**Hand-over after visit: rotary fourth axis with tailstock, for a CNC router**

The customer builds three-axis routers for workshops that engrave and lightly mill wood, jade and soft metal. Their buyers want to work all round a piece, so they need an accessory that bolts to the table, turns the work about a horizontal axis under the router's control and supports its free end. They expect to take 500 a year.

**Work**
- Bars of 3 to 28 mm, and rings held by bores of 35 to 80 mm, in a self-centring three-jaw chuck. Rings measure up to 110 mm outside.
- Up to 100 mm from chuck face to tailstock centre, at any length.
- Cutting force up to 200 N in any direction; centre thrust up to 500 N.
- One full motor step turns the work 0.2° at most, with a whole number of steps a turn.
- Play at the chuck under 10 arcminutes. Chuck and centre axes agree within 0.05 mm.

**What it must fit**
- Table: four M8 threads in one line, 160 mm apart.
- Gantry: nothing higher than 180 mm above the table. Overall length at most 600 mm at any setting.
- Their plain-back 100 mm chucks: recess 72 x 3.5 mm, three M8 on an 84 mm circle, some bolted from the front and some from behind. Their chuck keys are 8 mm square.
- Morse 2 centres.
- The router's spare stepper channel: 48 V, 4 A a phase, on a cable with a 2 x 2 receptacle of 4.2 mm pitch.

**Conditions**
- Dry, with wood and stone dust and metal chips. The router's enclosure guards the operator.
- One person lifts it on and off: 14 kg at most.

**Price:** they want to sell it with the router, not as a machine of its own. Factory cost should stay under 900 euros.

**Design reasoning**

**What the work asks of the axis**

The worst torque comes from 200 N at the rim of a 110 mm ring: 200 x 0.055 = 11 Nm. A stepper that slips once spoils the piece, so I want twice that, 22 Nm. A full step of 1.8° must become 0.2° or less, so the reduction is at least 9:1. I take 10:1, which gives 0.18° and 2,000 steps a turn.

The ring needs 55 mm below the axis. The jaws need more: opened for a 32 mm bar, they stand out 59 mm from the axis. I put the axis 65 mm above the base, which leaves them 6 mm.

**One base or two units**

A loose tailstock on the table is cheaper, but the table has only four holes, 160 mm apart, so it couldn't stand at any length, and it would need aligning each time. I put both ends on one base, 500 x 100 x 12 mm. In steel it would weigh 4.7 kg; in aluminium it weighs 1.6. I expect 12 kg for the whole unit, so the steel base alone would take it to 15 and over the limit. Base, saddle, headstock block, bearing housing and tailstock body are all 6061.

**Ten to one inside a 100 mm block**

A belt is the obvious cheap drive. Even at 9:1, a 15-tooth pulley of 3 mm pitch needs a wheel of 135 teeth, 129 mm across. That reaches 64.5 mm below the axis before the belt's own back is added, so it touches the base. A strain-wave gearbox has almost no play, but would take too much of 900 euros. I choose one planetary stage with plain spur gears: sun 12 teeth, three planets of 48, fixed ring of 108, so 1 + 108/12 = 10. Motor and spindle stay in line.

The module is 0.7. At 0.8 the ring's tooth roots lie on 87.8 mm, and with the same 5.6 mm wall it would be 99 mm across, in a block 100 wide. Twelve teeth would be undercut, so the sun has a profile shift of +0.4 and the planets -0.4, which keeps the centre distance at 21 mm. The sun is too thin to bore for a 14 mm motor shaft, so its shank is pressed into a separate hub that clamps on the shaft.

The motor is a bought NEMA 34, 86 mm square, giving 3.5 Nm at rest and 2.7 at cutting speeds. Ten times 2.7, less gear losses, is about 25 Nm. At rest each sun mesh carries 3.5 / 0.0042 / 3 = 278 N. Sun and planets are hobbed and case-hardened; the ring is broached and nitrided.

Play: each mesh has 0.03 mm and the needle bearings about 0.01, so a planet's pin can move 0.04 mm at 21 mm radius. That is 6.5 arcminutes.

**Holding the spindle both ways**

The spindle and the planets' cage are one piece of 42CrMo4, so no joint lies between the cage and the nose. A 6006 sits in front and a 6008 behind, 48.5 mm apart. With 200 N at the jaws' tips, 97 mm ahead of the front bearing, that bearing carries 200 x 145.5 / 48.5 = 600 N.

The tailstock pushes the spindle back against a shoulder behind the front bearing. The cutter can also pull it forward. Two nested wave springs of 320 N each therefore draw it backward. They relax into the bearings' play, and I estimate 250 N at worst, still above 200. That needs a test.

One 88 mm bore in the block locates both the ring gear and the bearing housing, and the rear bearing's seat is bored in the same set-up. The sun's hub runs in a small bearing inside the spindle, and the motor's spigot has 0.2 mm of play, so that bearing centres the motor and not the spigot.

**Chuck**

The flange has a 72 mm spigot, three tapped M8 holes for front bolts and three sunk holes for chucks bolted from behind. Our own chuck has a scroll of 6 mm pitch, turned by any of three bevel pinions with 8 mm square sockets. The spiral's steepest lead angle is atan(6 / (2π x 20.25)) = 2.7°, so friction holds the grip. I estimate 13 kN in all at 30 Nm on the key. At a friction of 0.15 that holds 1,950 N; the worst ring, cut at 55 mm and held at 17.5, needs 200 x 55 / 17.5 = 630 N.

**A tailstock that rolls but clamps hard**

Two rails would guide the saddle well, but they must be levelled to each other and cost a second rail and carriage. I use one miniature rail on the near side and a milled foot on the far side. The three M6 clamp screws stand directly over that foot, so their force goes into the base and not through the carriage's balls. At 5 Nm each gives 5 / (0.2 x 0.006) = 4.2 kN; three, at a friction of 0.15, hold 1.9 kN against 500 N of thrust. The slot allows 12 mm and the threads are 10 mm apart, so every position can be clamped.

The 25 mm quill has a Morse 2 socket and moves 32 mm on an M10 left-hand screw. For 500 N the wheel needs about 0.2 x 500 x 0.01 = 1 Nm, or 26 N at its 39 mm radius. Two scalloped brass bushes, drawn together by a bought lever, lock the quill. The centre's head and point turn with the work on a ball, a thrust and a needle bearing.

**Making and assembling 500 a year**

At this volume I cut the pieces from plate, bar and tube. Only the handwheel is cast to shape, in a gravity die: its dished spokes and round rim would waste most of a bar. Rail, carriage, bearings, seal, lever, motor, plug and fasteners are bought.

Planets go into the spindle's windows and their pins are pressed in. The spindle is pressed into its housing. Rail and headstock block are screwed to the base, then rear bearing, ring gear and housing go in from the front, springs and circlip from behind. The motor follows with the sun on its shaft, its leads tied to the base so that a pull on the plug doesn't reach the windings. Flange, chuck, carriage and finished tailstock come last, and the centre is clocked to the chuck.

**Check against the brief**

- Bars 3 to 28 mm: met, 2 to 32. Ring bores 35 to 80: met, about 30 to 90 on two steps. Ring outside 110: met, 10 mm clear of the base.
- Length 100 mm: met, 120 from chuck face to point.
- Step: met, 0.18°, 2,000 a turn.
- Cutting force: torque met by calculation, 25 Nm against 11; sideways load met, 600 N on the front bearing against a static rating of about 8 kN; the springs' hold to be tested.
- Thrust 500 N: met by calculation. The retainer's four M3 screws carry 125 N each, 25 MPa against a yield of at least 640, and the clamped saddle holds 1.9 kN.
- Play: 6.5 arcminutes calculated; to be tested with real tooth errors.
- Axes within 0.05 mm: not yet assured. Height has no adjustment and rests on the machined faces. Each bore may lie 0.02 mm off, and saddle, rail and carriage add their errors, so the worst case can exceed 0.05: closer limits or shims are needed before release.
- Table, chuck, key, driver and plug interfaces: met, with holes 160 mm apart, a 72 x 3 mm spigot, M8 on 84 mm, 8 mm sockets, a 48 V, 4 A motor and a 2 x 2 plug of 4.2 mm pitch. A chuck bolted from behind needs low-head screws and must be joined to the flange before the flange goes on the spindle.
- Morse 2: met, with a limit. The supplied centre has a short shank; a full-length one seats only in the last 8 mm of the stroke.
- Height 180 mm: met, 156 with the lever upright. Length 600: met, 527 with the saddle right back.
- Mass 14 kg: about 12; weigh the first one.
- Dust: the reducer is enclosed, the radial ball bearings are sealed and the carriage has wipers, but the chuck's slots are open. To be tested.
- Cost: not costed; bought parts and machining must still be priced against the 900 euros. Spur gears, a single rail, a bought motor and almost no casting tools serve it.

Some inconveniences are still to be put to the buyer. The chuck must come off to reach the table screw beneath it. Moving the saddle more than 12 mm means taking out three screws. Nothing stops the quill at its forward end, so it can be wound off its thread; its keyway must be closed at the rear, to stop it on the key screw. With the motor current off, only friction and the motor's weak detent hold the angle, so the buyer must confirm that it stays on during a cut.

design.py (build123d, millimetres) builds the pieces and their assembly, and ends with product, the parts list, where each made piece names the folder of its shop programs. Part 1 of 2:

FILE: design.py
"""CNC fourth axis: stepper motor, 10:1 planetary reducer, 100 mm scroll chuck, and a tailstock on a rail."""

from math import acos, atan2, cos, degrees, hypot, pi, radians, sin, tan

from build123d import *


# Metric threads: pitch, clearance hole, counterbore, and the cap screw's head and key
PITCH = {3: 0.5, 4: 0.7, 5: 0.8, 6: 1, 8: 1.25, 10: 1.5}
CLEAR = {3: 3.4, 4: 4.5, 5: 5.5, 6: 6.6, 8: 9}
COUNTERBORE = {3: 6, 4: 8, 5: 10, 6: 11, 8: 14}
HEAD = {3: 5.5, 4: 7, 5: 8.5, 6: 10, 8: 13}
KEY = {3: 2.5, 4: 3, 5: 4, 6: 5, 8: 6}
TIGHT, SNUG, RUNNING = 0.02, 0.02, 0.04  # fits, on the shaft's diameter
RING_FIT, DOWEL_FIT, CIRCLIP_PLAY = 0.01, 0.01, 0.1  # k5 and M6 bearing seats, m6 pins
PUSH_FIT, WARM_FIT = 0.01, 0.03  # play of ground seats that go in by hand; grip of the aluminium seat beside the motor, which grows away from its ring when warm
SMALL_THREAD, TAIL_THREAD, BLOCK_THREAD, HOUSING_THREAD, NOSE_THREAD = 7, 11, 12, 14, 19  # depths of blind threads
EDGE = 0.7  # chamfer on base and headstock

# Base
BASE_L, BASE_W, BASE_T = 500, 100, 12
CENTRE_HEIGHT = 65
TABLE_HOLE, TABLE_HOLES = 13.5, [(x, 0) for x in (-240, -80, 80, 240)]
TABLE_SINK = 6.5  # the low-head M8 table screws (DIN 7984) lie sunk, so that the saddle rolls over them
ROW_Y, ROW = 39, range(-230, -29, 10)  # M6, for the saddle's clamp screws
STOPS = [(-241, ROW_Y), (ROW[-1], ROW_Y)]
FOOT_Y, FOOT_SINK = 40, 6.5
FOOT_SCREWS = [(x, y) for x in (120, 160) for y in (-FOOT_Y, FOOT_Y)]
SPARE_HOLES = [(x, y) for x in (180, 200, 220) for y in (-FOOT_Y, FOOT_Y)]
FOOT_DOWELS = [(140, y) for y in (-FOOT_Y, FOOT_Y)]
DOWEL_D, DOWEL_L, DOWEL_HOLE = 5, 12, 7
DOWEL_PRESS, DOWEL_SLIP = 4.99, 5.05  # reamers for the lower and the upper piece

# Miniature rail 12 with its long block
RAIL_X, RAIL_Y, RAIL_L, RAIL_W, RAIL_H, RAIL_PITCH, RAIL_SINK = -136.5, -36.5, 195, 12, 8, 25, 4.5
RAIL_HOLES = [(k - 3.5) * RAIL_PITCH for k in range(8)]
GROOVE_L, GROOVE_W, GROOVE_DEPTH = 208, RAIL_W + 0.1, 2
GROOVE_Y = RAIL_Y - (GROOVE_W - RAIL_W) / 2  # the rail lies against the groove's far wall
TRACK_Z, TRACK_R = 5.6, 1
CARRIAGE_W, CARRIAGE_H, CARRIAGE_LIFT, CARRIAGE_L, CAP_L, WIPER_L = 27, 13, 3, 32.4, 5, 1.5
CARRIAGE_HOLES, CARRIAGE_THREAD = [(x, y) for x in (-10, 10) for y in (-10, 10)], 3.5

# Saddle: origin on the base's top, under the tailstock's middle
SADDLE_X, SADDLE_L, WING_H, RISER_H = -145, 80, 16, 40
WINDOW_L, WINDOW_R, WINDOW_H = 46.5, 3.5, CARRIAGE_H - GROOVE_DEPTH
WINDOW_BACK = RAIL_Y + CARRIAGE_W / 2  # bears on the block's datum edge, between two corner reliefs
TUNNEL_W, TUNNEL_H = 13, 7
SOLE_LIFT, RELIEF_H, RELIEF_W = 0.3, 1.2, 40
STOP_FACE = 34  # the stop screws' heads run in as far as this
CLAMP_SLOT, CLAMP_SCREWS, CLAMP_SCREW_L, CLAMP_WASHER = 58, ROW[7:12:2], 30, (6.4, 17, 3)
TAIL_SCREWS, TAIL_SINK = [(x, y) for x in (-31, 31) for y in (-13, 13)], 10
TAIL_DOWELS = [(-20, 0), (20, 0)]

# Tailstock: origin on the quill's axis
TAIL_W, TAIL_H = 44, 2 * (CENTRE_HEIGHT - RISER_H)
QUILL_D, QUILL_L, QUILL_OUT = 25, 80, 8.5
QUILL_BACK, QUILL_FORWARD, EJECT = 1.5, 30.5, 2.5  # forward until a nut's height of thread holds; winding on backward pushes the centre out
DOG_X, DOG_D, KEYWAY_W, KEYWAY_DEPTH = 10, 4, 4.1, 2.5  # the keyway is open at the rear, so the dog is never a stop
TAPER_D, TAPER, SOCKET_L = 17.78, 0.05, 65  # Morse 2 socket; a full-length shank seats in the last 8 of the stroke
TAPER_L = 40  # the centre's own shank is short, and leaves the whole stroke
FEED_D, NUT_L = 10, QUILL_L - SOCKET_L  # M10 left hand
LOCK_X, LOCK_Z, BUSH_D, BUSH_BORE, BUSH_GAP, BUSH_PROUD = 14, 16, 15, 6.2, 4, 2
RETAINER_D, RETAINER_T, RETAINER_SPIGOT, JOURNAL_D = 40, 9, 4, 15
RETAINER_CIRCLE, RETAINER_SINK = 32, 5  # four M3
OIL_HOLE, OIL_WAY, OIL_ANGLE = 5, 2, 225
THRUST_D, THRUST_T, END_PLAY, WHEEL_WASHER = 21, 1, 0.15, (8.4, 24, 2)
WHEEL_D, RIM_D, RIM_Z, WHEEL_HUB_D, WHEEL_HUB_L, WHEEL_NECK_D, WHEEL_NECK_L, WHEEL_BORE = 78, 13, 15, 28, 13, 25, 4.5, 12
SPOKE_W, SPOKE_T, SPOKE_Z, WEB_D, WEB_T, DRAFT = 10.5, 6, 8.5, 47, 4, 3
WHEEL_KEY = (4, 4, 10, 2.5, 1.8)  # DIN 6885 on 12: width, height, length, depth in shaft, in hub
LEVER_L, LEVER_ANGLE, LEVER_RISE, LEVER_BASE, LEVER_HUB = 63, 23, 13, 8, 27

# Live centre: z from the quill's mouth
CENTRE_BEARING, CENTRE_BEARING_Z = (12, 28, 8, 17.1), 5  # sealed 6001: bore, outside, width, inner ring
CENTRE_THRUST, CENTRE_THRUST_Z = (13, 26, 9), 14  # thrust bearing 51101: bore of its turning washer, outside, height
CENTRE_NEEDLE, CENTRE_NEEDLE_Z = (12, 16, 10), 23.5  # HK1210
CENTRE_D, CENTRE_BACK, CENTRE_CONE, COLLAR_D, COLLAR_Z, NOSE_Z = 39, 1.5, 30.5, 24, 37, 44
POINT_D, POINT_L, POINT_SHANK, POINT_FLAT = 17, 4.5, 10, 0.6

# Headstock: z along the axis from the block's front face toward the motor, x downward
BLOCK_X, BLOCK_L, BLOCK_H = 106, 65, 115
SQUARE, SQUARE_R, SQUARE_T, SQUARE_PLAY, HOUSING_CIRCLE, HOUSING_SINK = 90, 4.5, 10, 0.4, 100, 6.5
BOSS_D, BOSS_Z = 80, -12.5
SQUARE_DEPTH = SQUARE_T + 0.2  # the housing seats on the ring gear, so that its screws clamp it
SEAL = (45, 55, 4)  # two lips
FRONT_BEARING, FRONT_Z = (30, 55, 13, 38), -7.5  # sealed 6006, which locates the spindle
FRONT_SHOULDER = (49, 2)  # behind its outer ring
REAR_BEARING, REAR_Z = (40, 68, 15, 49), 40  # sealed 6008
WAVE, WAVE_H, WAVES, WAVE_PLIES = (40.5, 48, 0.7), 2, 4, 2  # nested springs that set both bearings back to back, with the tailstock's thrust and against the cutter's pull
CHAMBER_D, CHAMBER_Z, SHOULDER_D, PLUG_Z = 78, 35, 62, 29.5  # the chamber clears the planets' tips; the grease plug is in the far side
MOTOR_SQUARE, MOTOR_HOLES, MOTOR_SPIGOT, MOTOR_RECESS = 86, 69.6, 73, 3.5  # NEMA 34
MOTOR_PLAY = 0.2  # round the spigot: the input bearing centres the motor before it is screwed tight
MOTOR_SHAFT, MOTOR_SHAFT_L, MOTOR_FLAT = 14, 32, 6
MOTOR_FLANGE, FRONT_CAP_L, STATOR_L, REAR_CAP_L, MOTOR_NOTCH = 10, 18, 32, 16, 29
EARTH_AT = (25, -MOTOR_SQUARE / 2 + 3, 3)

# Motor leads: out under the rear cap, in a loose loop to a tie on the base, and on to the plug for the router's driver cable
LEAD_WIRE, PHASE_AMPS = "AWG18", 4
LEAD_LOOP, LEAD_TAIL = 130, 70  # free lengths before and behind the tie; the tail lets the plug come out from under the motor
BUNDLE_D, LEAD_CIRCLE = 6, 3.5  # the four leads as they lie in grommet and tie
GROMMET_D, GROMMET_WALL, GROMMET_RIM_D, GROMMET_RIM = 9, 3, 12, 1.5  # it comes with the motor
MOUNT_AT, MOUNT_W, MOUNT_T, MOUNT_H, MOUNT_REACH = (181, 14), 9, 1.5, 4.5, 8  # the tie's anchor on one M3, its bridge trailing toward the pull
BRIDGE, TIE_SLOT = (8, 4), (4, 1.5)
CONNECTOR_X, CONNECTOR_L, CONNECTOR_W, CONNECTOR_PITCH, CONNECTOR_CELL = 232, 24, 9.6, 4.2, 3.6  # Mini-Fit 2 x 2, its mouth at the base's far edge
SHROUD_L, SHROUD_W, CATCH_L, CATCH_H = 11, 11.6, 3.4, 1.4

# Planetary stage, 1 + 108 / 12 = 10
PRESSURE_ANGLE = radians(20)
MODULE, SUN, PLANET, RING, SHIFT, BACKLASH = 0.7, 12, 48, 108, 0.4, 0.015
ORBIT, PLANETS = MODULE * (SUN + PLANET) / 2, (0, 120, 240)
GEAR_Z, GEAR_W, GEAR_ROOM = 14, 10, 0.6
RING_D, RING_PIN, RING_PIN_ANGLE = 88, 4, 25  # a pin keys the ring to the block
RING_TIP, RING_ROOT = (MODULE * (RING / 2 - SHIFT + k) for k in (-0.85, 1.25))
PLANET_PIN, PLANET_PIN_L, NEEDLE_D, WEAR_D, WEAR_T = 8, 20, 12, 14, 0.5
PIN_PRESS, PIN_ROOM, PIN_SPOT, NEEDLE_SEAT = 7.98, 10, 0.2, NEEDLE_D - TIGHT  # reamer for the pins, and room at their mouths; N6 for the cup
CARRIER_D, CARRIER_Z, CARRIER_BACK, CARRIER_BORE = 72, 8, 34, 31
CAGE_W, CAGE_R, CAGE_FLOOR = 40, 4.5, 7  # the three windows that the planets go in by
INPUT_BEARING, INPUT_Z = (17, 30, 7, 21), 25.5  # sealed 6903: it centres the sun in the carrier and shuts the grease in
SUN_TIP, SUN_SHANK, SUN_GRIP = 10.2, 7, 0.03  # topped, for a land of half a module
SUN_HUB_D, SUN_HUB_Z, SUN_END = 28, 25, 62
SLIT_W, SLIT_Z, SAW_D, SUN_SCREWS, SUN_SCREW_X, SUN_SCREW_SEAT = 1, 45, 50, (50, 58), 10, 5  # the hub's clamp on the motor shaft
NOSE_D, NOSE_KEY = 22, (6, 6, 14, 3.5, 2.8)  # DIN 6885 on 22

# Circlips by their seat (DIN 471 on shafts, DIN 472 in bores): groove diameter, thickness, width of the band
CIRCLIPS = {12: (11.5, 1, 1.8), 40: (37.5, 1.75, 4.4), 28: (29.4, 1.2, 2.9), 68: (71, 2.5, 5)}

# Plain chuck 100, front mounting: recess 72, three M8 on 84. z from its face toward the tailstock
CHUCK_D, CHUCK_L, CHUCK_BORE, RECESS_D, RECESS_DEPTH, BOLT_CIRCLE = 100, 55, 22, 72, 3.5, 84
FLANGE_T, FLANGE_SPIGOT, FLANGE_HUB_D, FLANGE_SINK = 10, 3, 37, 5.5  # spigot, hub, and three sunk holes for a chuck that is bolted from behind
BOLT_L, BOLT_ANGLE, BOLT_HEAD_D, BOLT_SINK = 55, 30, 13.5, 9  # between jaws and pinions
END_WASHER_D, END_WASHER_T = 28, 6  # thick enough to bridge the bore under the end screw
FLANGE_Z = BOSS_Z - 0.5 - FLANGE_T
JAWS, PINIONS = (240, 0, 120), (300, 60, 180)  # jaws 1, 2, 3, in the order in which the closing spiral picks them up
MARK_D, MARK_DEPTH, MARK_PITCH, MARK_X, MARK_Y = 2, 0.4, 4, 36, -11  # one, two or three dots in a jaw's guide and beside its slot
CHUCK_ANGLE, GRIP, CAPACITY = 223, 14, 32
SLOT_W, NECK_W, RIB_TOP, RIB_FOOT, SLOT_FLOOR, JAW_PLAY = 14, 8, -4, -12, -20, 0.03
CAVITY_D, CAVITY_Z, HUB_D, HUB_END = 71.4, -15, 40, -48.5
COVER_T, COVER_SLEEVE, COVER_NOTCH, COVER_CIRCLE = 3, 47, 12, 31.5
JAW_L, JAW_W, JAW_LAND, JAW_SOLE, JAW_TOOTH_Z = 43, SLOT_W - JAW_PLAY, 2, -14.8, -18.5
JAW_STEPS = [(13.5, 20), (29, 13), (JAW_L, 6)]  # length, height
STEP_R, STEP_SEAT, STEP_DROP, HEEL_EDGE = 25, 8, 0.7, 0.7  # each step falls away beyond its seat
SERRATIONS = [(-0.4, z, 3) for z in (3.5, 9, 14.5)]  # x, z, diameter: round instead of vee
SERRATIONS += [(x - 0.3, z - down, 2) for x, z in JAW_STEPS[:2] for down in (2.4, 5.4)]
SCROLL_D, SCROLL_PITCH, SCROLL_START, SCROLL_TURNS, LAND_W = 71, 6, 21.75, 2, 3
SCROLL_FACE, SCROLL_FLOOR, SCROLL_RIM, SCROLL_BACK = CAVITY_Z - 0.05, -19, -23, -27
TOOTH_T, TOOTH_CONVEX, TOOTH_CONCAVE = 2.8, 19.5, 36  # jaw teeth clear the spiral's tightest and widest turn
BEVEL_MODULE, PINION, CROWN, BEVEL_ANGLE, BEVEL_SHIFT, BEVEL_BACKLASH = 2.5, 7, 27, radians(25), 0.25, 0.14
BEVEL_IN, BEVEL_OUT, BEVEL_ROOT_R = 24.5, BEVEL_MODULE * CROWN / 2, 1
PINION_Z, PINION_D, PINION_FACE, PINION_HEAD, PINION_MOUTH, PINION_BORE = -36.5, 25, 47.5, 36.5, 28.5, 18
PILOT_D, PINION_COLLAR, PINION_NECK, PINION_GROOVE = 7, 9, 12, (20, 4)
SOCKET, SOCKET_PILOT, SOCKET_DEPTH, SOCKET_ROOM, SOCKET_MOUTH = 8, 8.2, 9, 1.5, 12  # square 8 for the chuck key


def polar(r, angle):
    return r * cos(radians(angle)), r * sin(radians(angle))


def circle_of(d, n, start=0):
    return [polar(d / 2, start + k * 360 / n) for k in range(n)]


def steps(z, *rows, bore=False, c=0.5, sharp=None):
    """Half outline (r, z) of a stepped shaft or bore from z on; rows are (diameter, end). Outer corners are chamfered by c, but for one diameter."""
    way, points = (-1 if bore else 1), []
    for k, (d, end) in enumerate(rows):
        before, after = (rows[j][0] if 0 <= j < len(rows) else d - 9 * way for j in (k - 1, k + 1))
        points += [(d / 2 - way * c, z), (d / 2, z + c)] if way * (d - before) > 2 * c and d != sharp else [(d / 2, z)]
        points += [(d / 2, end - c), (d / 2 - way * c, end)] if way * (d - after) > 2 * c and d != sharp else [(d / 2, end)]
        z = end
    return points


def section(outside, inside=None):
    """The face to revolve about z, between an outside and a bore."""
    inside = inside or [(0, z) for r, z in (outside[0], outside[-1]) if r]
    with BuildSketch(Plane.XZ) as half:
        Polygon(*outside, *inside[::-1], align=None)
    return half.sketch


def band(inner, outer, z0, z1):
    return section([(outer / 2, z0), (outer / 2, z1)], [(inner / 2, z0), (inner / 2, z1)])


def face_at(z):
    return Plane.XY.offset(z)


def from_below(z, places=((0, 0),)):
    """Places for holes into a face at z that looks down."""
    return [Location((x, y, z), (180, 0, 0)) for x, y in places]


def tapped(d, depth):
    """A blind thread, its core drilled three pitches deeper."""
    Hole(d / 2, depth)
    Hole((d - PITCH[d]) / 2, depth + 3 * PITCH[d])


def sunk(d, sink):
    CounterBoreHole(CLEAR[d] / 2, COUNTERBORE[d] / 2, sink)


def circlip_groove(seat, z, way):
    """The groove for a circlip whose loaded face lies at z, and which lies toward way of it."""
    d, t, _ = CIRCLIPS[seat]
    return band(*sorted((d, seat + (1 if seat > d else -1))), z, z + way * (t + CIRCLIP_PLAY))


def flank(module, teeth, shift, thinner, low, high, angle=PRESSURE_ANGLE):
    """Points (radius, half the tooth's angle) up an involute flank."""
    base = module * teeth / 2 * cos(angle)
    at_base = (pi / 2 + 2 * shift * tan(angle) - thinner / module) / teeth + tan(angle) - angle
    radii = [max(low, base) + (high - max(low, base)) * (k / 4) ** 1.5 for k in range(5)]
    return [(r, degrees(at_base - tan(acos(base / r)) + acos(base / r))) for r in radii]


def between_flanks(points, low, root=0):
    """The face between a flank (radius, angle) and its mirror image, down to the radius low, where root rounds its corners."""
    side = [polar(*p) for p in points]
    x, y = polar(low, points[0][1])
    with BuildSketch() as face:
        with BuildLine():
            Spline(*side)
            Spline(*[(u, -v) for u, v in side])
            ThreePointArc(side[-1], (points[-1][0], 0), (side[-1][0], -side[-1][1]))
            Polyline(*([side[0], (x, y), (x, -y)] if low < points[0][0] else [side[0]]), (side[0][0], -side[0][1]))
        make_face()
        if root:
            fillet(face.vertices().sort_by(Axis.X)[:2], root)
    return face.sketch


def tooth_gap(module, teeth, shift, thinner, dedendum=1.25, angle=PRESSURE_ANGLE, root=0):
    low, high = (module * (teeth / 2 + shift + k) for k in (-dedendum, 1.15))
    return between_flanks([(r, 180 / teeth - a) for r, a in flank(module, teeth, shift, thinner, low, high, angle)], low, root)


def bevel_section(teeth, mate, shift):
    """One tooth space of a straight bevel gear about z, at its outer end; the cones' apex is the origin."""
    cone, reach = atan2(teeth, mate), BEVEL_MODULE * hypot(teeth, mate) / 2
    back = Plane((0, 0, reach / cos(cone)), x_dir=(cos(cone), 0, -sin(cone)), z_dir=(sin(cone), 0, cos(cone)))
    return back * tooth_gap(BEVEL_MODULE, teeth / cos(cone), shift, BEVEL_BACKLASH, 1.15, BEVEL_ANGLE, BEVEL_ROOT_R)


def bevel_gap(teeth, mate, shift):
    gap = bevel_section(teeth, mate, shift)
    with BuildPart() as space:
        loft([scale(gap, k, about=(0, 0, 0), mode=Mode.PRIVATE).face() for k in (0.68, 1.06)], ruled=True)
    return space.part


def tip_cone(teeth, mate, shift):
    """Radius over height of a bevel gear's tip cone; the teeth are stubbed to 0.85 module."""
    return tan(atan2(teeth, mate) + atan2(2 * (0.85 + shift), hypot(teeth, mate)))


def spiral(angle, offset=0):
    """A point on the middle of the scroll's land, or offset outward from it."""
    return polar(SCROLL_START + SCROLL_PITCH * angle / 360 + offset, angle)


def spiral_arcs(start, end, offset=0):
    count = round(abs(end - start) / 30)
    return [ThreePointArc(*(spiral(start + (end - start) * (k + t) / count, offset) for t in (0, 0.5, 1))).edge() for k in range(count)]


def jaw_teeth(number):
    """Where a jaw's teeth stand: each jaw's a third of a pitch further out than the last one's; two always drive."""
    first = (SCROLL_START + SCROLL_PITCH * (0.5 + JAWS[number - 1] / 360) - GRIP / 2) % SCROLL_PITCH
    return [x for x in (first + k * SCROLL_PITCH for k in range(8)) if SCROLL_PITCH / 2 < x < JAW_L]


def marks(number):
    """Where the dots of a jaw's number lie, along the jaw or its slot."""
    return [MARK_X - k * MARK_PITCH for k in range(number)]


# ---- base and slide

def make_base():
    with BuildPart() as base:
        Box(BASE_L, BASE_W, BASE_T, align=(Align.CENTER, Align.CENTER, Align.MIN))
        chamfer(base.edges().filter_by(Axis.Z), EDGE)
        chamfer(base.edges().filter_by(Plane.XY), EDGE)
        with BuildSketch(face_at(BASE_T)), Locations((RAIL_X, GROOVE_Y)):
            SlotOverall(GROOVE_L, GROOVE_W)
        extrude(amount=-GROOVE_DEPTH, mode=Mode.SUBTRACT)
        with Locations([(RAIL_X + x, RAIL_Y) for x in RAIL_HOLES]):
            Hole(3 / 2)
        with Locations([(x, ROW_Y) for x in ROW] + STOPS[:1]):
            Hole(6 / 2)
        with Locations(face_at(BASE_T)), Locations(TABLE_HOLES):
            CounterBoreHole(CLEAR[8] / 2, TABLE_HOLE / 2, TABLE_SINK)
        with Locations(FOOT_DOWELS):
            Hole(DOWEL_PRESS / 2)
        with Locations(face_at(BASE_T)), Locations(MOUNT_AT):
            tapped(3, SMALL_THREAD)
        with Locations(from_below(0, FOOT_SCREWS + SPARE_HOLES)):
            sunk(6, FOOT_SINK)
    return base.part


def carriage_window():
    with BuildSketch() as window, Locations((0, WINDOW_BACK)):
        RectangleRounded(WINDOW_L, BASE_W / 2, WINDOW_R, align=(Align.CENTER, Align.MAX))
        Rectangle(WINDOW_L, CARRIAGE_W, align=(Align.CENTER, Align.MAX))
        with GridLocations(WINDOW_L - 2 * WINDOW_R, 0, 2, 1):
            Circle(WINDOW_R)
    return window.sketch


def make_saddle():
    with BuildPart() as saddle:
        Box(SADDLE_L, BASE_W, WING_H, align=(Align.CENTER, Align.CENTER, Align.MIN))
        Box(SADDLE_L, TAIL_W, RISER_H, align=(Align.CENTER, Align.CENTER, Align.MIN))
        with BuildSketch(Plane.YZ):  # the far wing stands on the base, the near one on the carriage
            Rectangle(RELIEF_W, 2 * RELIEF_H)
            Rectangle(BASE_W, 2 * SOLE_LIFT, align=(Align.MAX, Align.CENTER))
            with Locations((RAIL_Y, 0)):
                Rectangle(TUNNEL_W, 2 * TUNNEL_H)
        extrude(amount=SADDLE_L, both=True, mode=Mode.SUBTRACT)
        extrude(carriage_window(), WINDOW_H, dir=(0, 0, 1), mode=Mode.SUBTRACT)
        with BuildSketch(), Locations([(way * (STOP_FACE + 15), ROW_Y) for way in (-1, 1)]):
            SlotOverall(30, TUNNEL_W)
        extrude(amount=TUNNEL_H, mode=Mode.SUBTRACT)
        with BuildSketch(), Locations((0, ROW_Y)):
            SlotOverall(CLAMP_SLOT, CLEAR[6])
        extrude(amount=WING_H, mode=Mode.SUBTRACT)
        with Locations([(x, RAIL_Y + y) for x, y in CARRIAGE_HOLES]):
            Hole(CLEAR[3] / 2)
        with Locations(from_below(0, TAIL_SCREWS)):
            sunk(5, TAIL_SINK)
        with Locations(face_at(RISER_H)), Locations(TAIL_DOWELS):
            Hole(DOWEL_PRESS / 2, DOWEL_HOLE)
    return saddle.part


# ---- tailstock

def make_tailstock_body():
    with BuildPart() as body:
        Box(SADDLE_L, TAIL_W, TAIL_H)
        with Locations(Plane.YZ):
            Hole(QUILL_D / 2)
        with Locations(Plane.XZ), Locations((LOCK_X, LOCK_Z)):
            Hole(BUSH_D / 2)
        with Locations(Plane.ZY.offset(SADDLE_L / 2)), Locations(circle_of(RETAINER_CIRCLE, 4)):
            tapped(3, SMALL_THREAD)
        with Locations(from_below(-TAIL_H / 2, TAIL_SCREWS)):
            tapped(5, TAIL_THREAD)
        with Locations(from_below(-TAIL_H / 2, TAIL_DOWELS)):
            Hole(DOWEL_SLIP / 2, DOWEL_HOLE)
        with Locations(from_below(-TAIL_H / 2, [(DOG_X, 0)])):
            Hole(6 / 2, TAIL_H / 2)
    return body.part


QUILL_OUTSIDE = steps(-QUILL_L, (QUILL_D - RUNNING, 0))
QUILL_SOCKET = [((TAPER_D - TAPER * SOCKET_L) / 2, -SOCKET_L), (TAPER_D / 2, 0)]
DOG_Z = DOG_X - SADDLE_L / 2 - QUILL_OUT
KEYWAY = (-QUILL_L - DOG_D, DOG_Z + QUILL_BACK + EJECT + 0.5)


def make_quill():
    with BuildPart() as quill:
        bore = [(FEED_D / 2, -QUILL_L), (FEED_D / 2, -SOCKET_L)]
        revolve(section(QUILL_OUTSIDE, bore + QUILL_SOCKET), Axis.Z)
        with BuildSketch(Plane.YZ.offset(QUILL_D / 2 - KEYWAY_DEPTH)):
            SlotCenterPoint((0, sum(KEYWAY) / 2), (0, KEYWAY[1]), KEYWAY_W)
        extrude(amount=KEYWAY_DEPTH, mode=Mode.SUBTRACT)
    return quill.part


# Feed screw, retainer and handwheel: z from the tailstock's rear face toward the chuck
WHEEL_Z = -RETAINER_T - THRUST_T - END_PLAY
FEED_JOURNAL, FEED_COLLAR, FEED_RELIEF = JOURNAL_D - 2 * RUNNING, THRUST_T + 3, 3
FEED_TIP = SADDLE_L + QUILL_OUT - QUILL_BACK - TAPER_L
FEED_SEAT, FEED_END = WHEEL_Z - WHEEL_HUB_L + 0.5, WHEEL_Z - WHEEL_HUB_L - 12
FEED_OUTSIDE = steps(FEED_END, (8, FEED_SEAT), (WHEEL_BORE - SNUG, WHEEL_Z + THRUST_T), (FEED_JOURNAL, THRUST_T), (THRUST_D - 1, FEED_COLLAR), (FEED_D, FEED_TIP), c=0.3, sharp=FEED_JOURNAL)
FEED_RELIEFS = [(7.7, FEED_COLLAR, FEED_COLLAR + FEED_RELIEF), (6.2, FEED_SEAT - 2, FEED_SEAT)]
WHEEL_KEY_Z = WHEEL_Z - WHEEL_HUB_L / 2


def key_seat(key, shaft, z):
    """The floor of a keyseat on the +x side of a shaft."""
    with BuildSketch(Plane.YZ.offset(shaft / 2 - key[3])) as floor, Locations((0, z)):
        SlotOverall(key[2], key[0], rotation=90)
    return floor.sketch


def make_feed_screw():
    with BuildPart() as screw:
        revolve(section(FEED_OUTSIDE), Axis.Z)
        for d, z0, z1 in FEED_RELIEFS:
            revolve(band(d, JOURNAL_D, z0, z1), Axis.Z, mode=Mode.SUBTRACT)
        extrude(key_seat(WHEEL_KEY, WHEEL_BORE, WHEEL_KEY_Z), WHEEL_KEY[1], mode=Mode.SUBTRACT)
    return screw.part


RETAINER_OUTSIDE = steps(-RETAINER_T, (RETAINER_D, 0), (QUILL_D - SNUG, RETAINER_SPIGOT))
RETAINER_INSIDE = steps(-RETAINER_T, (JOURNAL_D, 0), (THRUST_D + 1, RETAINER_SPIGOT), bore=True, c=0.3)


def make_retainer():
    with BuildPart() as retainer:
        revolve(section(RETAINER_OUTSIDE, RETAINER_INSIDE), Axis.Z)
        with Locations(from_below(-RETAINER_T, circle_of(RETAINER_CIRCLE, 4))):
            sunk(3, RETAINER_SINK)
        with Locations(Plane((0, 0, -RETAINER_T / 2), z_dir=polar(1, OIL_ANGLE)).offset(RETAINER_D / 2)):
            CounterBoreHole(OIL_WAY / 2, OIL_HOLE / 2, OIL_HOLE, RETAINER_D / 2)
    return retainer.part


SPOKE_ROOT, SPOKE_END = WHEEL_HUB_D / 2 + 0.5, WEB_D / 2 - 0.7
WHEEL_PARTING = [(0, SPOKE_Z), (SPOKE_ROOT, SPOKE_Z), (SPOKE_END, RIM_Z), (WHEEL_D, RIM_Z)]


def make_handwheel(bored=True):
    """z from the hub's face away from the tailstock; all sides lean in from the dished parting."""
    lean, hub = tan(radians(DRAFT)), WHEEL_HUB_D / 2
    with BuildPart() as wheel:
        revolve(section([(WHEEL_NECK_D / 2 - WHEEL_NECK_L * lean, 0), (WHEEL_NECK_D / 2, WHEEL_NECK_L)] + [(hub - abs(z - SPOKE_Z) * lean, z) for z in (WHEEL_NECK_L, SPOKE_Z, WHEEL_HUB_L)]), Axis.Z)
        with Locations((0, 0, RIM_Z)):
            Torus((WHEEL_D - RIM_D) / 2, RIM_D / 2)
        web = [(WEB_D / 2 + WEB_T / 2 * lean * abs(k), RIM_Z + k * WEB_T / 2) for k in (-1, 0, 1)]
        revolve(section([((WHEEL_D - RIM_D) / 2, z) for _, z in web[::2]], web), Axis.Z)
        side = SPOKE_W / 2 - SPOKE_T / 2 * lean
        for angle in (0, 120, 240):
            for r, z in [(hub - 3, SPOKE_Z), *WHEEL_PARTING[1:3], ((WHEEL_D - RIM_D) / 2, RIM_Z)]:
                with BuildSketch(Plane((*polar(r, angle), z), x_dir=polar(1, angle + 90), z_dir=polar(1, angle))):
                    Polygon((SPOKE_W / 2, 0), (side, SPOKE_T / 2), (-side, SPOKE_T / 2), (-SPOKE_W / 2, 0), (-side, -SPOKE_T / 2), (side, -SPOKE_T / 2), align=None)
            loft(ruled=True)
        if bored:
            Hole(WHEEL_BORE / 2)
            Box(WHEEL_BORE / 2 + WHEEL_KEY[4], WHEEL_KEY[0], 2 * WHEEL_HUB_L, align=(Align.MIN, Align.CENTER, Align.CENTER), mode=Mode.SUBTRACT)
    return wheel.part


def bush_outside(proud):
    return steps(BUSH_GAP, (BUSH_D - RUNNING, TAIL_W / 2 + proud), c=0.7)


def lock_bush(bore, proud):
    """z from the tailstock's middle outward; the scallop lies on the quill."""
    with BuildPart() as bush:
        revolve(section(bush_outside(proud)), Axis.Z)
        Hole(bore / 2)
        with Locations((0, -LOCK_Z)):
            Cylinder(QUILL_D / 2, BUSH_D, rotation=(0, 90, 0), mode=Mode.SUBTRACT)
    return bush.part


def make_plain_bush():
    return lock_bush(BUSH_BORE, BUSH_PROUD)


def make_threaded_bush():
    return lock_bush(6, 0)


STUB_D, HEAD_FLOOR = CENTRE_BEARING[0] - PUSH_FIT, CENTRE_NEEDLE_Z + CENTRE_NEEDLE[2]
SHANK_CLIP_Z, THRUST_END = CENTRE_BEARING_Z + CENTRE_BEARING[2], CENTRE_THRUST_Z + CENTRE_THRUST[2]
SHANK_TAPER = [((TAPER_D + TIGHT + TAPER * z) / 2, z) for z in (0.5 - TAPER_L, 3)]
SHANK_OUTSIDE = [(SHANK_TAPER[0][0] - 0.5, -TAPER_L), *SHANK_TAPER, (8, 3), (8, CENTRE_BEARING_Z)]
SHANK_OUTSIDE += steps(CENTRE_BEARING_Z - 1, (16, CENTRE_BEARING_Z), (STUB_D, HEAD_FLOOR - 0.5))[-3:]


def make_centre_shank():
    with BuildPart() as shank:
        revolve(section(SHANK_OUTSIDE), Axis.Z)
        revolve(circlip_groove(CENTRE_BEARING[0], SHANK_CLIP_Z, 1), Axis.Z, mode=Mode.SUBTRACT)
    return shank.part


HEAD_OUTSIDE = [(CENTRE_D / 2 - 1, CENTRE_BACK), (CENTRE_D / 2, CENTRE_BACK + 1), (CENTRE_D / 2, CENTRE_CONE), (COLLAR_D / 2, COLLAR_Z), (COLLAR_D / 2, NOSE_Z - 1), (COLLAR_D / 2 - 1, NOSE_Z)]
HEAD_BORES = [(CENTRE_BEARING[1] - RING_FIT, THRUST_END - 4), (CENTRE_THRUST[1] + 0.1, THRUST_END), (CENTRE_NEEDLE[1] - TIGHT, HEAD_FLOOR)]
HEAD_INSIDE = steps(CENTRE_BACK, *HEAD_BORES, (POINT_SHANK, NOSE_Z), bore=True, c=0.3)


def make_centre_head():
    with BuildPart() as head:
        revolve(section(HEAD_OUTSIDE, HEAD_INSIDE), Axis.Z)
        revolve(circlip_groove(CENTRE_BEARING[1], CENTRE_BEARING_Z, -1), Axis.Z, mode=Mode.SUBTRACT)
    return head.part


POINT_TIP = POINT_L + (POINT_D - POINT_FLAT) / 2 / tan(radians(30))
POINT_OUTSIDE = steps(-POINT_SHANK, (POINT_SHANK + TIGHT, 0), (POINT_D, POINT_L))[:-2] + [(POINT_D / 2, POINT_L), (POINT_FLAT / 2, POINT_TIP)]


def make_centre_point():
    with BuildPart() as point:
        revolve(section(POINT_OUTSIDE), Axis.Z)
    return point.part


# ---- headstock and reducer

def under_block(places):
    """Places on the base, in the block's (y, z)."""
    return [(y, x - BLOCK_X) for x, y in places]


GEAR_END, FRONT_END, REAR_END = GEAR_Z + GEAR_W, FRONT_Z + FRONT_BEARING[2], REAR_Z + REAR_BEARING[2]
FRONT_SEAT, REAR_SEAT = FRONT_BEARING[1] - TIGHT, REAR_BEARING[1] - WARM_FIT
BLOCK_BORES = [(RING_D, GEAR_END), (CHAMBER_D, CHAMBER_Z), (REAR_SEAT, REAR_END), (SHOULDER_D, BLOCK_L - MOTOR_RECESS), (MOTOR_SPIGOT + MOTOR_PLAY, BLOCK_L)]
PLUG = Plane((0, BASE_W / 2, PLUG_Z), z_dir=(0, 1, 0))
RING_PIN_AT, RING_PIN_DEPTH = polar(RING_D / 2, RING_PIN_ANGLE), GEAR_Z + DOWEL_L + 0.5
HOUSING_SCREWS = circle_of(HOUSING_CIRCLE, 4, 45)
MOTOR_SCREWS = circle_of(hypot(MOTOR_HOLES, MOTOR_HOLES), 4, 45)


def make_headstock_block():
    with BuildPart() as block:
        with Locations((CENTRE_HEIGHT, 0)):
            Box(BLOCK_H, BASE_W, BLOCK_L, align=(Align.MAX, Align.CENTER, Align.MIN))
        chamfer(block.edges().filter_by(Axis.Z), EDGE)
        chamfer(block.edges().filter_by(Plane.XY), EDGE)
        with BuildSketch():
            RectangleRounded(SQUARE + SQUARE_PLAY, SQUARE + SQUARE_PLAY, SQUARE_R)
        extrude(amount=SQUARE_DEPTH, mode=Mode.SUBTRACT)
        revolve(section(steps(SQUARE_DEPTH, *BLOCK_BORES, bore=True, c=0.3, sharp=SHOULDER_D)), Axis.Z, mode=Mode.SUBTRACT)
        revolve(circlip_groove(REAR_BEARING[1], REAR_Z, -1), Axis.Z, mode=Mode.SUBTRACT)
        with Locations(from_below(SQUARE_DEPTH, HOUSING_SCREWS)):
            tapped(6, HOUSING_THREAD)
        with Locations(from_below(0, [RING_PIN_AT])):
            Hole(RING_PIN / 2, RING_PIN_DEPTH)
        with Locations(face_at(BLOCK_L)), Locations(MOTOR_SCREWS):
            tapped(6, BLOCK_THREAD)
        with Locations(PLUG):
            Hole(6 / 2, BASE_W / 2)
        with Locations(Plane.YZ.offset(CENTRE_HEIGHT)):
            with Locations(under_block(FOOT_SCREWS)):
                tapped(6, BLOCK_THREAD)
            with Locations(under_block(FOOT_DOWELS)):
                Hole(DOWEL_SLIP / 2, DOWEL_HOLE)
    return block.part


HOUSING_BORES = [(FRONT_SEAT, FRONT_END), (FRONT_SHOULDER[0], FRONT_END + FRONT_SHOULDER[1]), (CHAMBER_D, GEAR_Z)]


def make_bearing_housing():
    with BuildPart() as housing:
        with BuildSketch():
            RectangleRounded(SQUARE, SQUARE, SQUARE_R)
        extrude(amount=SQUARE_T)
        revolve(section(steps(BOSS_Z, (BOSS_D, SQUARE_T / 2), (RING_D - SNUG, GEAR_Z), c=0.3)), Axis.Z)
        revolve(section(steps(BOSS_Z, *HOUSING_BORES, bore=True, c=0.3, sharp=FRONT_SHOULDER[0])), Axis.Z, mode=Mode.SUBTRACT)
        with Locations(from_below(0, HOUSING_SCREWS)):
            sunk(6, HOUSING_SINK)
    return housing.part


RING_FLANK = flank(MODULE, RING, -SHIFT, -BACKLASH, RING_TIP, RING_ROOT)
RING_OUTSIDE = steps(0, (RING_D - SNUG, GEAR_W))


def make_ring_gear():
    with BuildPart() as ring:
        revolve(section(RING_OUTSIDE), Axis.Z)
        with BuildSketch():
            Circle(RING_TIP)
            with PolarLocations(0, RING):
                add(between_flanks(RING_FLANK, RING_TIP - 0.5))
            with Locations(RING_PIN_AT):
                Circle(RING_PIN / 2)
        extrude(amount=GEAR_W, mode=Mode.SUBTRACT)
    return ring.part


PLANET_OUTSIDE = steps(0, (MODULE * (PLANET + 2 - 2 * SHIFT), GEAR_W), c=0.3)
PLANET_INSIDE = steps(0, (NEEDLE_SEAT, GEAR_W), bore=True, c=0.3)


def make_planet():
    with BuildPart() as planet:
        revolve(section(PLANET_OUTSIDE, PLANET_INSIDE), Axis.Z)
        with BuildSketch(), PolarLocations(0, PLANET, 180 / PLANET):
            add(tooth_gap(MODULE, PLANET, -SHIFT, BACKLASH))
        extrude(amount=GEAR_W, mode=Mode.SUBTRACT)
    return planet.part


SUN_FLOOR, INPUT_END = BLOCK_L - MOTOR_SHAFT_L - 0.5, INPUT_Z + INPUT_BEARING[2]
SUN_OUTSIDE = steps(GEAR_Z, (SUN_TIP, SUN_HUB_Z), (SUN_SHANK + SUN_GRIP, SUN_FLOOR - 0.2), c=0.3)
SUN_HUB_OUTSIDE = steps(SUN_HUB_Z, (INPUT_BEARING[0] + RING_FIT, INPUT_END), (20, INPUT_END + 1), (SUN_HUB_D, SUN_END), c=0.3)
SUN_HUB_INSIDE = steps(SUN_HUB_Z, (SUN_SHANK, SUN_FLOOR), (MOTOR_SHAFT, SUN_END), bore=True, c=0.3, sharp=SUN_SHANK)
SAW_X = MOTOR_FLAT + SAW_D / 2


def make_sun_gear():
    with BuildPart() as sun:
        revolve(section(SUN_OUTSIDE), Axis.Z)
        with BuildSketch(face_at(GEAR_Z)), PolarLocations(0, SUN, 180 / SUN):
            add(tooth_gap(MODULE, SUN, SHIFT, BACKLASH))
        extrude(amount=SUN_HUB_Z - GEAR_Z, mode=Mode.SUBTRACT)
    return sun.part


def screw_seat():
    with BuildSketch() as seat, Locations((SUN_SCREW_X - COUNTERBORE[3] / 2, SLIT_Z - 5)):
        RectangleRounded(SUN_HUB_D / 2, SUN_HUB_D, 4.5, align=Align.MIN)
    return seat.sketch


def make_sun_hub():
    """A slit along and a slit across free the end that two screws draw shut on the motor shaft."""
    with BuildPart() as hub:
        revolve(section(SUN_HUB_OUTSIDE, SUN_HUB_INSIDE), Axis.Z)
        with BuildSketch(Plane.XZ):
            SlotCenterPoint((SAW_X, SUN_END), (SAW_X, SUN_SCREWS[0]), SAW_D)
        extrude(amount=SLIT_W / 2, both=True, mode=Mode.SUBTRACT)
        with Locations((0, 0, SLIT_Z)):
            Box(SUN_HUB_D, SUN_HUB_D, SLIT_W, align=(Align.MIN, Align.CENTER, Align.MIN), mode=Mode.SUBTRACT)
        extrude(Plane.XZ.offset(SUN_SCREW_SEAT) * screw_seat(), SUN_HUB_D, mode=Mode.SUBTRACT)
        with Locations(Plane.XZ.offset(SUN_SCREW_SEAT)), Locations([(SUN_SCREW_X, z) for z in SUN_SCREWS]):
            CounterBoreHole(3 / 2, CLEAR[3] / 2, SUN_SCREW_SEAT)
    return hub.part


CAGE_Z, CAGE_END = GEAR_Z - GEAR_ROOM, GEAR_END + GEAR_ROOM
PINS, PIN_Z = [polar(ORBIT, angle) for angle in PLANETS], GEAR_Z + (GEAR_W - PLANET_PIN_L) / 2
PIN_DEPTH = PIN_Z + PLANET_PIN_L + 1 - CARRIER_Z
NOSE_END, NOSE_KEY_Z = FLANGE_Z + 0.5, (FLANGE_Z + FRONT_Z + 1) / 2
WAVE_Z = [REAR_END + k * WAVE[2] for k in range(WAVE_PLIES)]
CLIP_Z, SPINDLE_END = WAVE_Z[-1] + WAVE_H + CIRCLIPS[REAR_BEARING[0]][1], BLOCK_L - MOTOR_RECESS
NOSE_SEAT, FRONT_JOURNAL, REAR_JOURNAL = NOSE_D + RING_FIT, FRONT_BEARING[0] + RING_FIT, REAR_BEARING[0] - PUSH_FIT
SPINDLE_OUTSIDE = steps(NOSE_END, (NOSE_SEAT, FRONT_Z + 0.5), (FRONT_JOURNAL, FRONT_END), (36, CARRIER_Z), (CARRIER_D, CARRIER_BACK), (44, REAR_Z - 1), (REAR_JOURNAL, SPINDLE_END), c=0.3)
SPINDLE_INSIDE = [(INPUT_BEARING[1] / 2, CAGE_Z), *steps(CAGE_Z, (INPUT_BEARING[1], CARRIER_BACK), (CARRIER_BORE, SPINDLE_END), bore=True, c=0.3)[2:]]


def make_spindle():
    """Nose, both journals and the planets' cage in one piece."""
    with BuildPart() as spindle:
        revolve(section(SPINDLE_OUTSIDE), Axis.Z)
        revolve(section(SPINDLE_INSIDE), Axis.Z, mode=Mode.SUBTRACT)
        revolve(circlip_groove(REAR_BEARING[0], CLIP_Z, -1), Axis.Z, mode=Mode.SUBTRACT)
        for angle in PLANETS:
            with BuildSketch(Plane((*polar(CAGE_FLOOR, angle), GEAR_Z + GEAR_W / 2), x_dir=(0, 0, 1), z_dir=polar(1, angle))):
                RectangleRounded(CAGE_END - CAGE_Z, CAGE_W, CAGE_R)
            extrude(amount=CARRIER_D / 2, mode=Mode.SUBTRACT)
        with Locations(from_below(CARRIER_Z, PINS)):
            CounterBoreHole(PIN_PRESS / 2, PIN_ROOM / 2, PIN_SPOT, PIN_DEPTH)
        with Locations(from_below(NOSE_END)):
            tapped(8, NOSE_THREAD)
        extrude(key_seat(NOSE_KEY, NOSE_D, NOSE_KEY_Z), NOSE_KEY[1], mode=Mode.SUBTRACT)
    return spindle.part


FLANGE_OUTSIDE = steps(FLANGE_Z - FLANGE_SPIGOT, (RECESS_D - SNUG, FLANGE_Z), (CHUCK_D, FLANGE_Z + FLANGE_T), (SEAL[0], FRONT_Z - 0.5), (FLANGE_HUB_D, FRONT_Z), c=0.7, sharp=FLANGE_HUB_D)
FLANGE_INSIDE = steps(FLANGE_Z - FLANGE_SPIGOT, (END_WASHER_D + 1, FLANGE_Z), (NOSE_D, FRONT_Z), bore=True)
CHUCK_BOLTS, FLANGE_BOLTS, REAR_BOLTS = (circle_of(BOLT_CIRCLE, 3, angle) for angle in (BOLT_ANGLE, -BOLT_ANGLE, 60 - BOLT_ANGLE))


def make_chuck_flange():
    with BuildPart() as flange:
        revolve(section(FLANGE_OUTSIDE, FLANGE_INSIDE), Axis.Z)
        Box(NOSE_D / 2 + NOSE_KEY[4], NOSE_KEY[0], CHUCK_D, align=(Align.MIN, Align.CENTER, Align.CENTER), mode=Mode.SUBTRACT)
        with Locations(FLANGE_BOLTS):
            Hole(8 / 2)
        with Locations(face_at(FLANGE_Z + FLANGE_T)), Locations(REAR_BOLTS):
            sunk(8, FLANGE_SINK)
    return flange.part


WASHER_OUTSIDE = steps(0, (END_WASHER_D, FLANGE_SPIGOT), (CHUCK_BORE - 1, END_WASHER_T), c=0.3)


def make_end_washer():
    with BuildPart() as washer:
        revolve(section(WASHER_OUTSIDE), Axis.Z)
        Hole(CLEAR[8] / 2)
    return washer.part


# ---- chuck

BODY_OUTSIDE = steps(-CHUCK_L, (CHUCK_D, 0), c=1)
BODY_INSIDE = steps(-CHUCK_L, (RECESS_D, RECESS_DEPTH - CHUCK_L), (CAVITY_D, HUB_END), (CHUCK_BORE, 0), bore=True)
HUB_SEAT = HUB_D - SNUG  # each scroll's bore is ground to its own hub for this play
SLOT_MARKS = [Vector(x, MARK_Y).rotate(Axis.Z, angle) for k, angle in enumerate(JAWS) for x in marks(k + 1)]

COVER_SCREWS, RETAINING_PINS = circle_of(COVER_CIRCLE, 3), circle_of(BOLT_CIRCLE, 3, 60)


def radial(angle, r=0):
    """A work plane on a pinion's axis, looking outward."""
    return Plane((*polar(r, angle), PINION_Z), x_dir=(0, 0, 1), z_dir=polar(1, angle))


def make_chuck_body():
    with BuildPart() as body:
        revolve(section(BODY_OUTSIDE, BODY_INSIDE), Axis.Z)
        revolve(section([(CAVITY_D / 2, HUB_END), (CAVITY_D / 2, CAVITY_Z)], steps(HUB_END, (HUB_SEAT, 0))[:2] + [(HUB_SEAT / 2, CAVITY_Z)]), Axis.Z, mode=Mode.SUBTRACT)
        for angle in JAWS:
            with BuildSketch(Plane(Plane.XY.origin, x_dir=polar(1, angle + 90), z_dir=polar(1, angle))):
                Rectangle(SLOT_W, -SLOT_FLOOR, align=(Align.CENTER, Align.MAX))
                with Locations([(way * (NECK_W + SLOT_W) / 2, (RIB_TOP + RIB_FOOT) / 2) for way in (-1, 1)]):
                    Rectangle(SLOT_W, RIB_TOP - RIB_FOOT, mode=Mode.SUBTRACT)
            extrude(amount=CHUCK_D, mode=Mode.SUBTRACT)
        with Locations([radial(angle, CHUCK_D / 2) for angle in PINIONS]):
            CounterSinkHole(PINION_D / 2, PINION_MOUTH / 2, PINION_BORE, 90)
            Hole(PILOT_D / 2, CHUCK_D / 2)
        with Locations(CHUCK_BOLTS):
            CounterBoreHole(CLEAR[8] / 2, BOLT_HEAD_D / 2, BOLT_SINK)
        with Locations(SLOT_MARKS):
            Hole(MARK_D / 2, MARK_DEPTH)
        with Locations(from_below(-CHUCK_L, RETAINING_PINS)):
            Hole(5 / 2, CHUCK_L + PINION_Z)
        with Locations(from_below(HUB_END, COVER_SCREWS)):
            tapped(3, SMALL_THREAD)
    return body.part


CROWN_GEAR, PINION_GEAR = (CROWN, PINION, -BEVEL_SHIFT), (PINION, CROWN, BEVEL_SHIFT)
CROWN_SLOPE = tip_cone(*CROWN_GEAR)
SCROLL_OUTSIDE = [(BEVEL_IN, PINION_Z + BEVEL_IN / CROWN_SLOPE), (BEVEL_OUT, PINION_Z + BEVEL_OUT / CROWN_SLOPE), (BEVEL_OUT, SCROLL_RIM)]
SCROLL_OUTSIDE += steps(SCROLL_RIM, (SCROLL_D, SCROLL_FLOOR), c=0.3)[:2] + [(SCROLL_D / 2, SCROLL_FLOOR)]
SCROLL_INSIDE = [SCROLL_OUTSIDE[0], (BEVEL_IN, SCROLL_BACK), (HUB_D / 2 + 0.3, SCROLL_BACK), (HUB_D / 2, SCROLL_BACK + 0.3), (HUB_D / 2, SCROLL_FLOOR)]


def spiral_land():
    end, half = 360 * SCROLL_TURNS, LAND_W / 2
    with BuildSketch() as land:
        with BuildLine():
            for side in (-half, half):
                spiral_arcs(0, end, side)
            for angle, way in ((0, -1), (end, 1)):
                ThreePointArc(spiral(angle, -half), Vector(spiral(angle)) + (0, way * half), spiral(angle, half))
        make_face()
    return land.sketch


def make_scroll():
    with BuildPart() as scroll:
        revolve(section(SCROLL_OUTSIDE, SCROLL_INSIDE[1:]), Axis.Z)
        extrude(Pos(0, 0, SCROLL_FLOOR) * spiral_land(), SCROLL_FACE - SCROLL_FLOOR, dir=(0, 0, 1))
        with Locations((0, 0, PINION_Z)), PolarLocations(0, CROWN, PINIONS[0]):
            add(bevel_gap(*CROWN_GEAR), mode=Mode.SUBTRACT)
    return scroll.part


PINION_SLOPE = tip_cone(*PINION_GEAR)
GROOVE_Z = (BOLT_CIRCLE - PINION_GROOVE[1]) / 2
PINION_OUTSIDE = steps(CHUCK_BORE / 2 + 1, (PILOT_D - 2 * RUNNING, HUB_D / 2 + 0.2), (PINION_COLLAR, BEVEL_IN), sharp=PINION_COLLAR)
PINION_OUTSIDE += [(z * PINION_SLOPE, z) for z in (BEVEL_IN, BEVEL_OUT)] + [(PINION_NECK / 2, BEVEL_OUT), (PINION_NECK / 2, PINION_HEAD)]
PINION_OUTSIDE += [(PINION_D / 2 - RUNNING, PINION_HEAD)] + steps(PINION_HEAD, (PINION_D - 2 * RUNNING, PINION_FACE), c=1.2)[2:]


def make_pinion():
    """z outward from the chuck's axis."""
    with BuildPart() as pinion:
        revolve(section(PINION_OUTSIDE), Axis.Z)
        revolve(band(PINION_GROOVE[0], PINION_D, GROOVE_Z, GROOVE_Z + PINION_GROOVE[1]), Axis.Z, mode=Mode.SUBTRACT)
        with PolarLocations(0, PINION, 180 / PINION):
            add(bevel_gap(*PINION_GEAR), mode=Mode.SUBTRACT)
        with BuildSketch(face_at(PINION_FACE)):
            Rectangle(SOCKET, SOCKET, rotation=45)
        extrude(amount=-SOCKET_DEPTH, mode=Mode.SUBTRACT)
        with Locations(face_at(PINION_FACE)):
            CounterSinkHole(SOCKET_PILOT / 2, SOCKET_MOUTH / 2, SOCKET_DEPTH + SOCKET_ROOM, 90)
    return pinion.part


JAW_BEVEL = (JAW_W - JAW_LAND) / 2 * tan(radians(30))
SPIRAL_OFFSET = SCROLL_PITCH / (2 * pi)  # the spiral's arcs centre this far beside the jaw's middle
GUIDE = (RIB_FOOT - JAW_PLAY / 2, RIB_TOP + JAW_PLAY / 2)
JAW_WAIST = NECK_W - 0.6


def jaw_plan(length):
    """A jaw from the front: bevelled to its gripping face, and rounded at the step for gripping in a bore."""
    heel = length - STEP_R + (STEP_R ** 2 - JAW_W ** 2 / 4) ** 0.5
    with BuildSketch() as plan:
        with BuildLine():
            Polyline((heel, JAW_W / 2), (JAW_BEVEL, JAW_W / 2), (0, JAW_LAND / 2), (0, -JAW_LAND / 2), (JAW_BEVEL, -JAW_W / 2), (heel, -JAW_W / 2))
            ThreePointArc((heel, -JAW_W / 2), (length, 0), (heel, JAW_W / 2))
        make_face()
    return plan.sketch


def jaw(number):
    """x outward from the gripping face, z as in the chuck."""
    with BuildPart() as part:
        for length, height in JAW_STEPS:
            extrude(Pos(0, 0, JAW_SOLE) * jaw_plan(length), height - JAW_SOLE, dir=(0, 0, 1))
        with Locations([(x + STEP_SEAT, 0, z) for (x, _), (_, z) in zip(JAW_STEPS, JAW_STEPS[1:])]):
            Box(JAW_L, JAW_W, STEP_DROP, align=(Align.MIN, Align.CENTER, Align.MAX), mode=Mode.SUBTRACT)
        chamfer(part.edges().filter_by(GeomType.CIRCLE).group_by(Axis.X)[-1].sort_by(Axis.Z)[-1], HEEL_EDGE)
        for x in jaw_teeth(number):
            with BuildSketch(face_at(JAW_SOLE)):
                with Locations((x + TOOTH_T / 2 - TOOTH_CONVEX, SPIRAL_OFFSET)):
                    Circle(TOOTH_CONVEX)
                with Locations((x - TOOTH_T / 2 - TOOTH_CONCAVE, SPIRAL_OFFSET)):
                    Circle(TOOTH_CONCAVE, mode=Mode.SUBTRACT)
                add(jaw_plan(JAW_L), mode=Mode.INTERSECT)
            extrude(amount=JAW_SOLE - JAW_TOOTH_Z, dir=(0, 0, -1))
        with BuildSketch(Plane.YZ), Locations([(way * (JAW_WAIST + JAW_W) / 2, sum(GUIDE) / 2) for way in (-1, 1)]):
            Rectangle(JAW_W, GUIDE[1] - GUIDE[0])
        extrude(amount=JAW_L, mode=Mode.SUBTRACT)
        for x, z, d in SERRATIONS:
            with Locations(Plane.XZ), Locations((x, z)):
                Hole(d / 2)
        with Locations(Plane.XZ.offset(JAW_WAIST / 2)), Locations([(x, sum(GUIDE) / 2) for x in marks(number)]):
            Hole(MARK_D / 2, MARK_DEPTH)
    return part.part


def make_jaw_1():
    return jaw(1)


def make_jaw_2():
    return jaw(2)


def make_jaw_3():
    return jaw(3)


COVER_BACK, COVER_FRONT = HUB_END - COVER_T, SCROLL_BACK - 0.2
COVER_OUTSIDE = steps(COVER_BACK, (CAVITY_D - 0.3, HUB_END), (COVER_SLEEVE, COVER_FRONT), c=0.3)
COVER_INSIDE = steps(COVER_BACK, (CHUCK_BORE, HUB_END), (HUB_D + 0.2, COVER_FRONT), bore=True, c=0.3)
NOTCH_FLOOR, COUNTERSINK = PINION_Z - COVER_NOTCH / 2, 6.8


def make_chuck_cover():
    """Its sleeve reaches past the pinions and holds the scroll up to the jaws."""
    with BuildPart() as cover:
        revolve(section(COVER_OUTSIDE, COVER_INSIDE), Axis.Z)
        with BuildSketch(face_at(NOTCH_FLOOR)), PolarLocations(HUB_D / 2, 3, PINIONS[0]):
            Rectangle(COVER_NOTCH, COVER_NOTCH)
        extrude(amount=COVER_FRONT - NOTCH_FLOOR, mode=Mode.SUBTRACT)
        with Locations(from_below(COVER_BACK, COVER_SCREWS)):
            CounterSinkHole(CLEAR[3] / 2, COUNTERSINK / 2, COVER_T, 90)
    return cover.part


# ---- bought parts

def hex_socket(key, top, depth):
    with BuildPart() as socket:
        with BuildSketch(face_at(top)):
            RegularPolygon(key / 2, 6, major_radius=False)
        extrude(amount=-depth)
    return socket.part


def make_cap_screw(d, length):
    with BuildPart() as screw:
        revolve(section(steps(-length, (d, 0), c=d / 10)[:2] + [(d / 2, 0), (HEAD[d] / 2, 0)] + steps(0, (HEAD[d], d), c=d / 12)[2:]), Axis.Z)
        add(hex_socket(KEY[d], d, 0.55 * d), mode=Mode.SUBTRACT)
    return screw.part


def make_countersunk_screw(d, length):
    with BuildPart() as screw:
        revolve(section([(d / 2, -length), (d / 2, -0.62 * d), (1.12 * d, 0)]), Axis.Z)
        add(hex_socket(2, 0, d / 2), mode=Mode.SUBTRACT)
    return screw.part


def make_set_screw(d, length, dog):
    tip = [(dog / 2, -length), (dog / 2, d / 2 - length), (d / 2, d / 2 - length)]
    with BuildPart() as screw:
        revolve(section(tip + [(d / 2, 0)]), Axis.Z)
        add(hex_socket(d / 2, 0, 2.3), mode=Mode.SUBTRACT)
    return screw.part


def make_cross_screw(d, length, head, height):
    with BuildPart() as screw:
        revolve(section([(d / 2, -length), (d / 2, 0), (head / 2, 0), (head / 2, height)]), Axis.Z)
        fillet(screw.edges().sort_by(Axis.Z)[-1], height / 3)
        with BuildSketch(face_at(height)), PolarLocations(0, 2, 20, 180):
            Rectangle(0.55 * head, head / 9)
        extrude(amount=-0.6 * height, mode=Mode.SUBTRACT)
    return screw.part
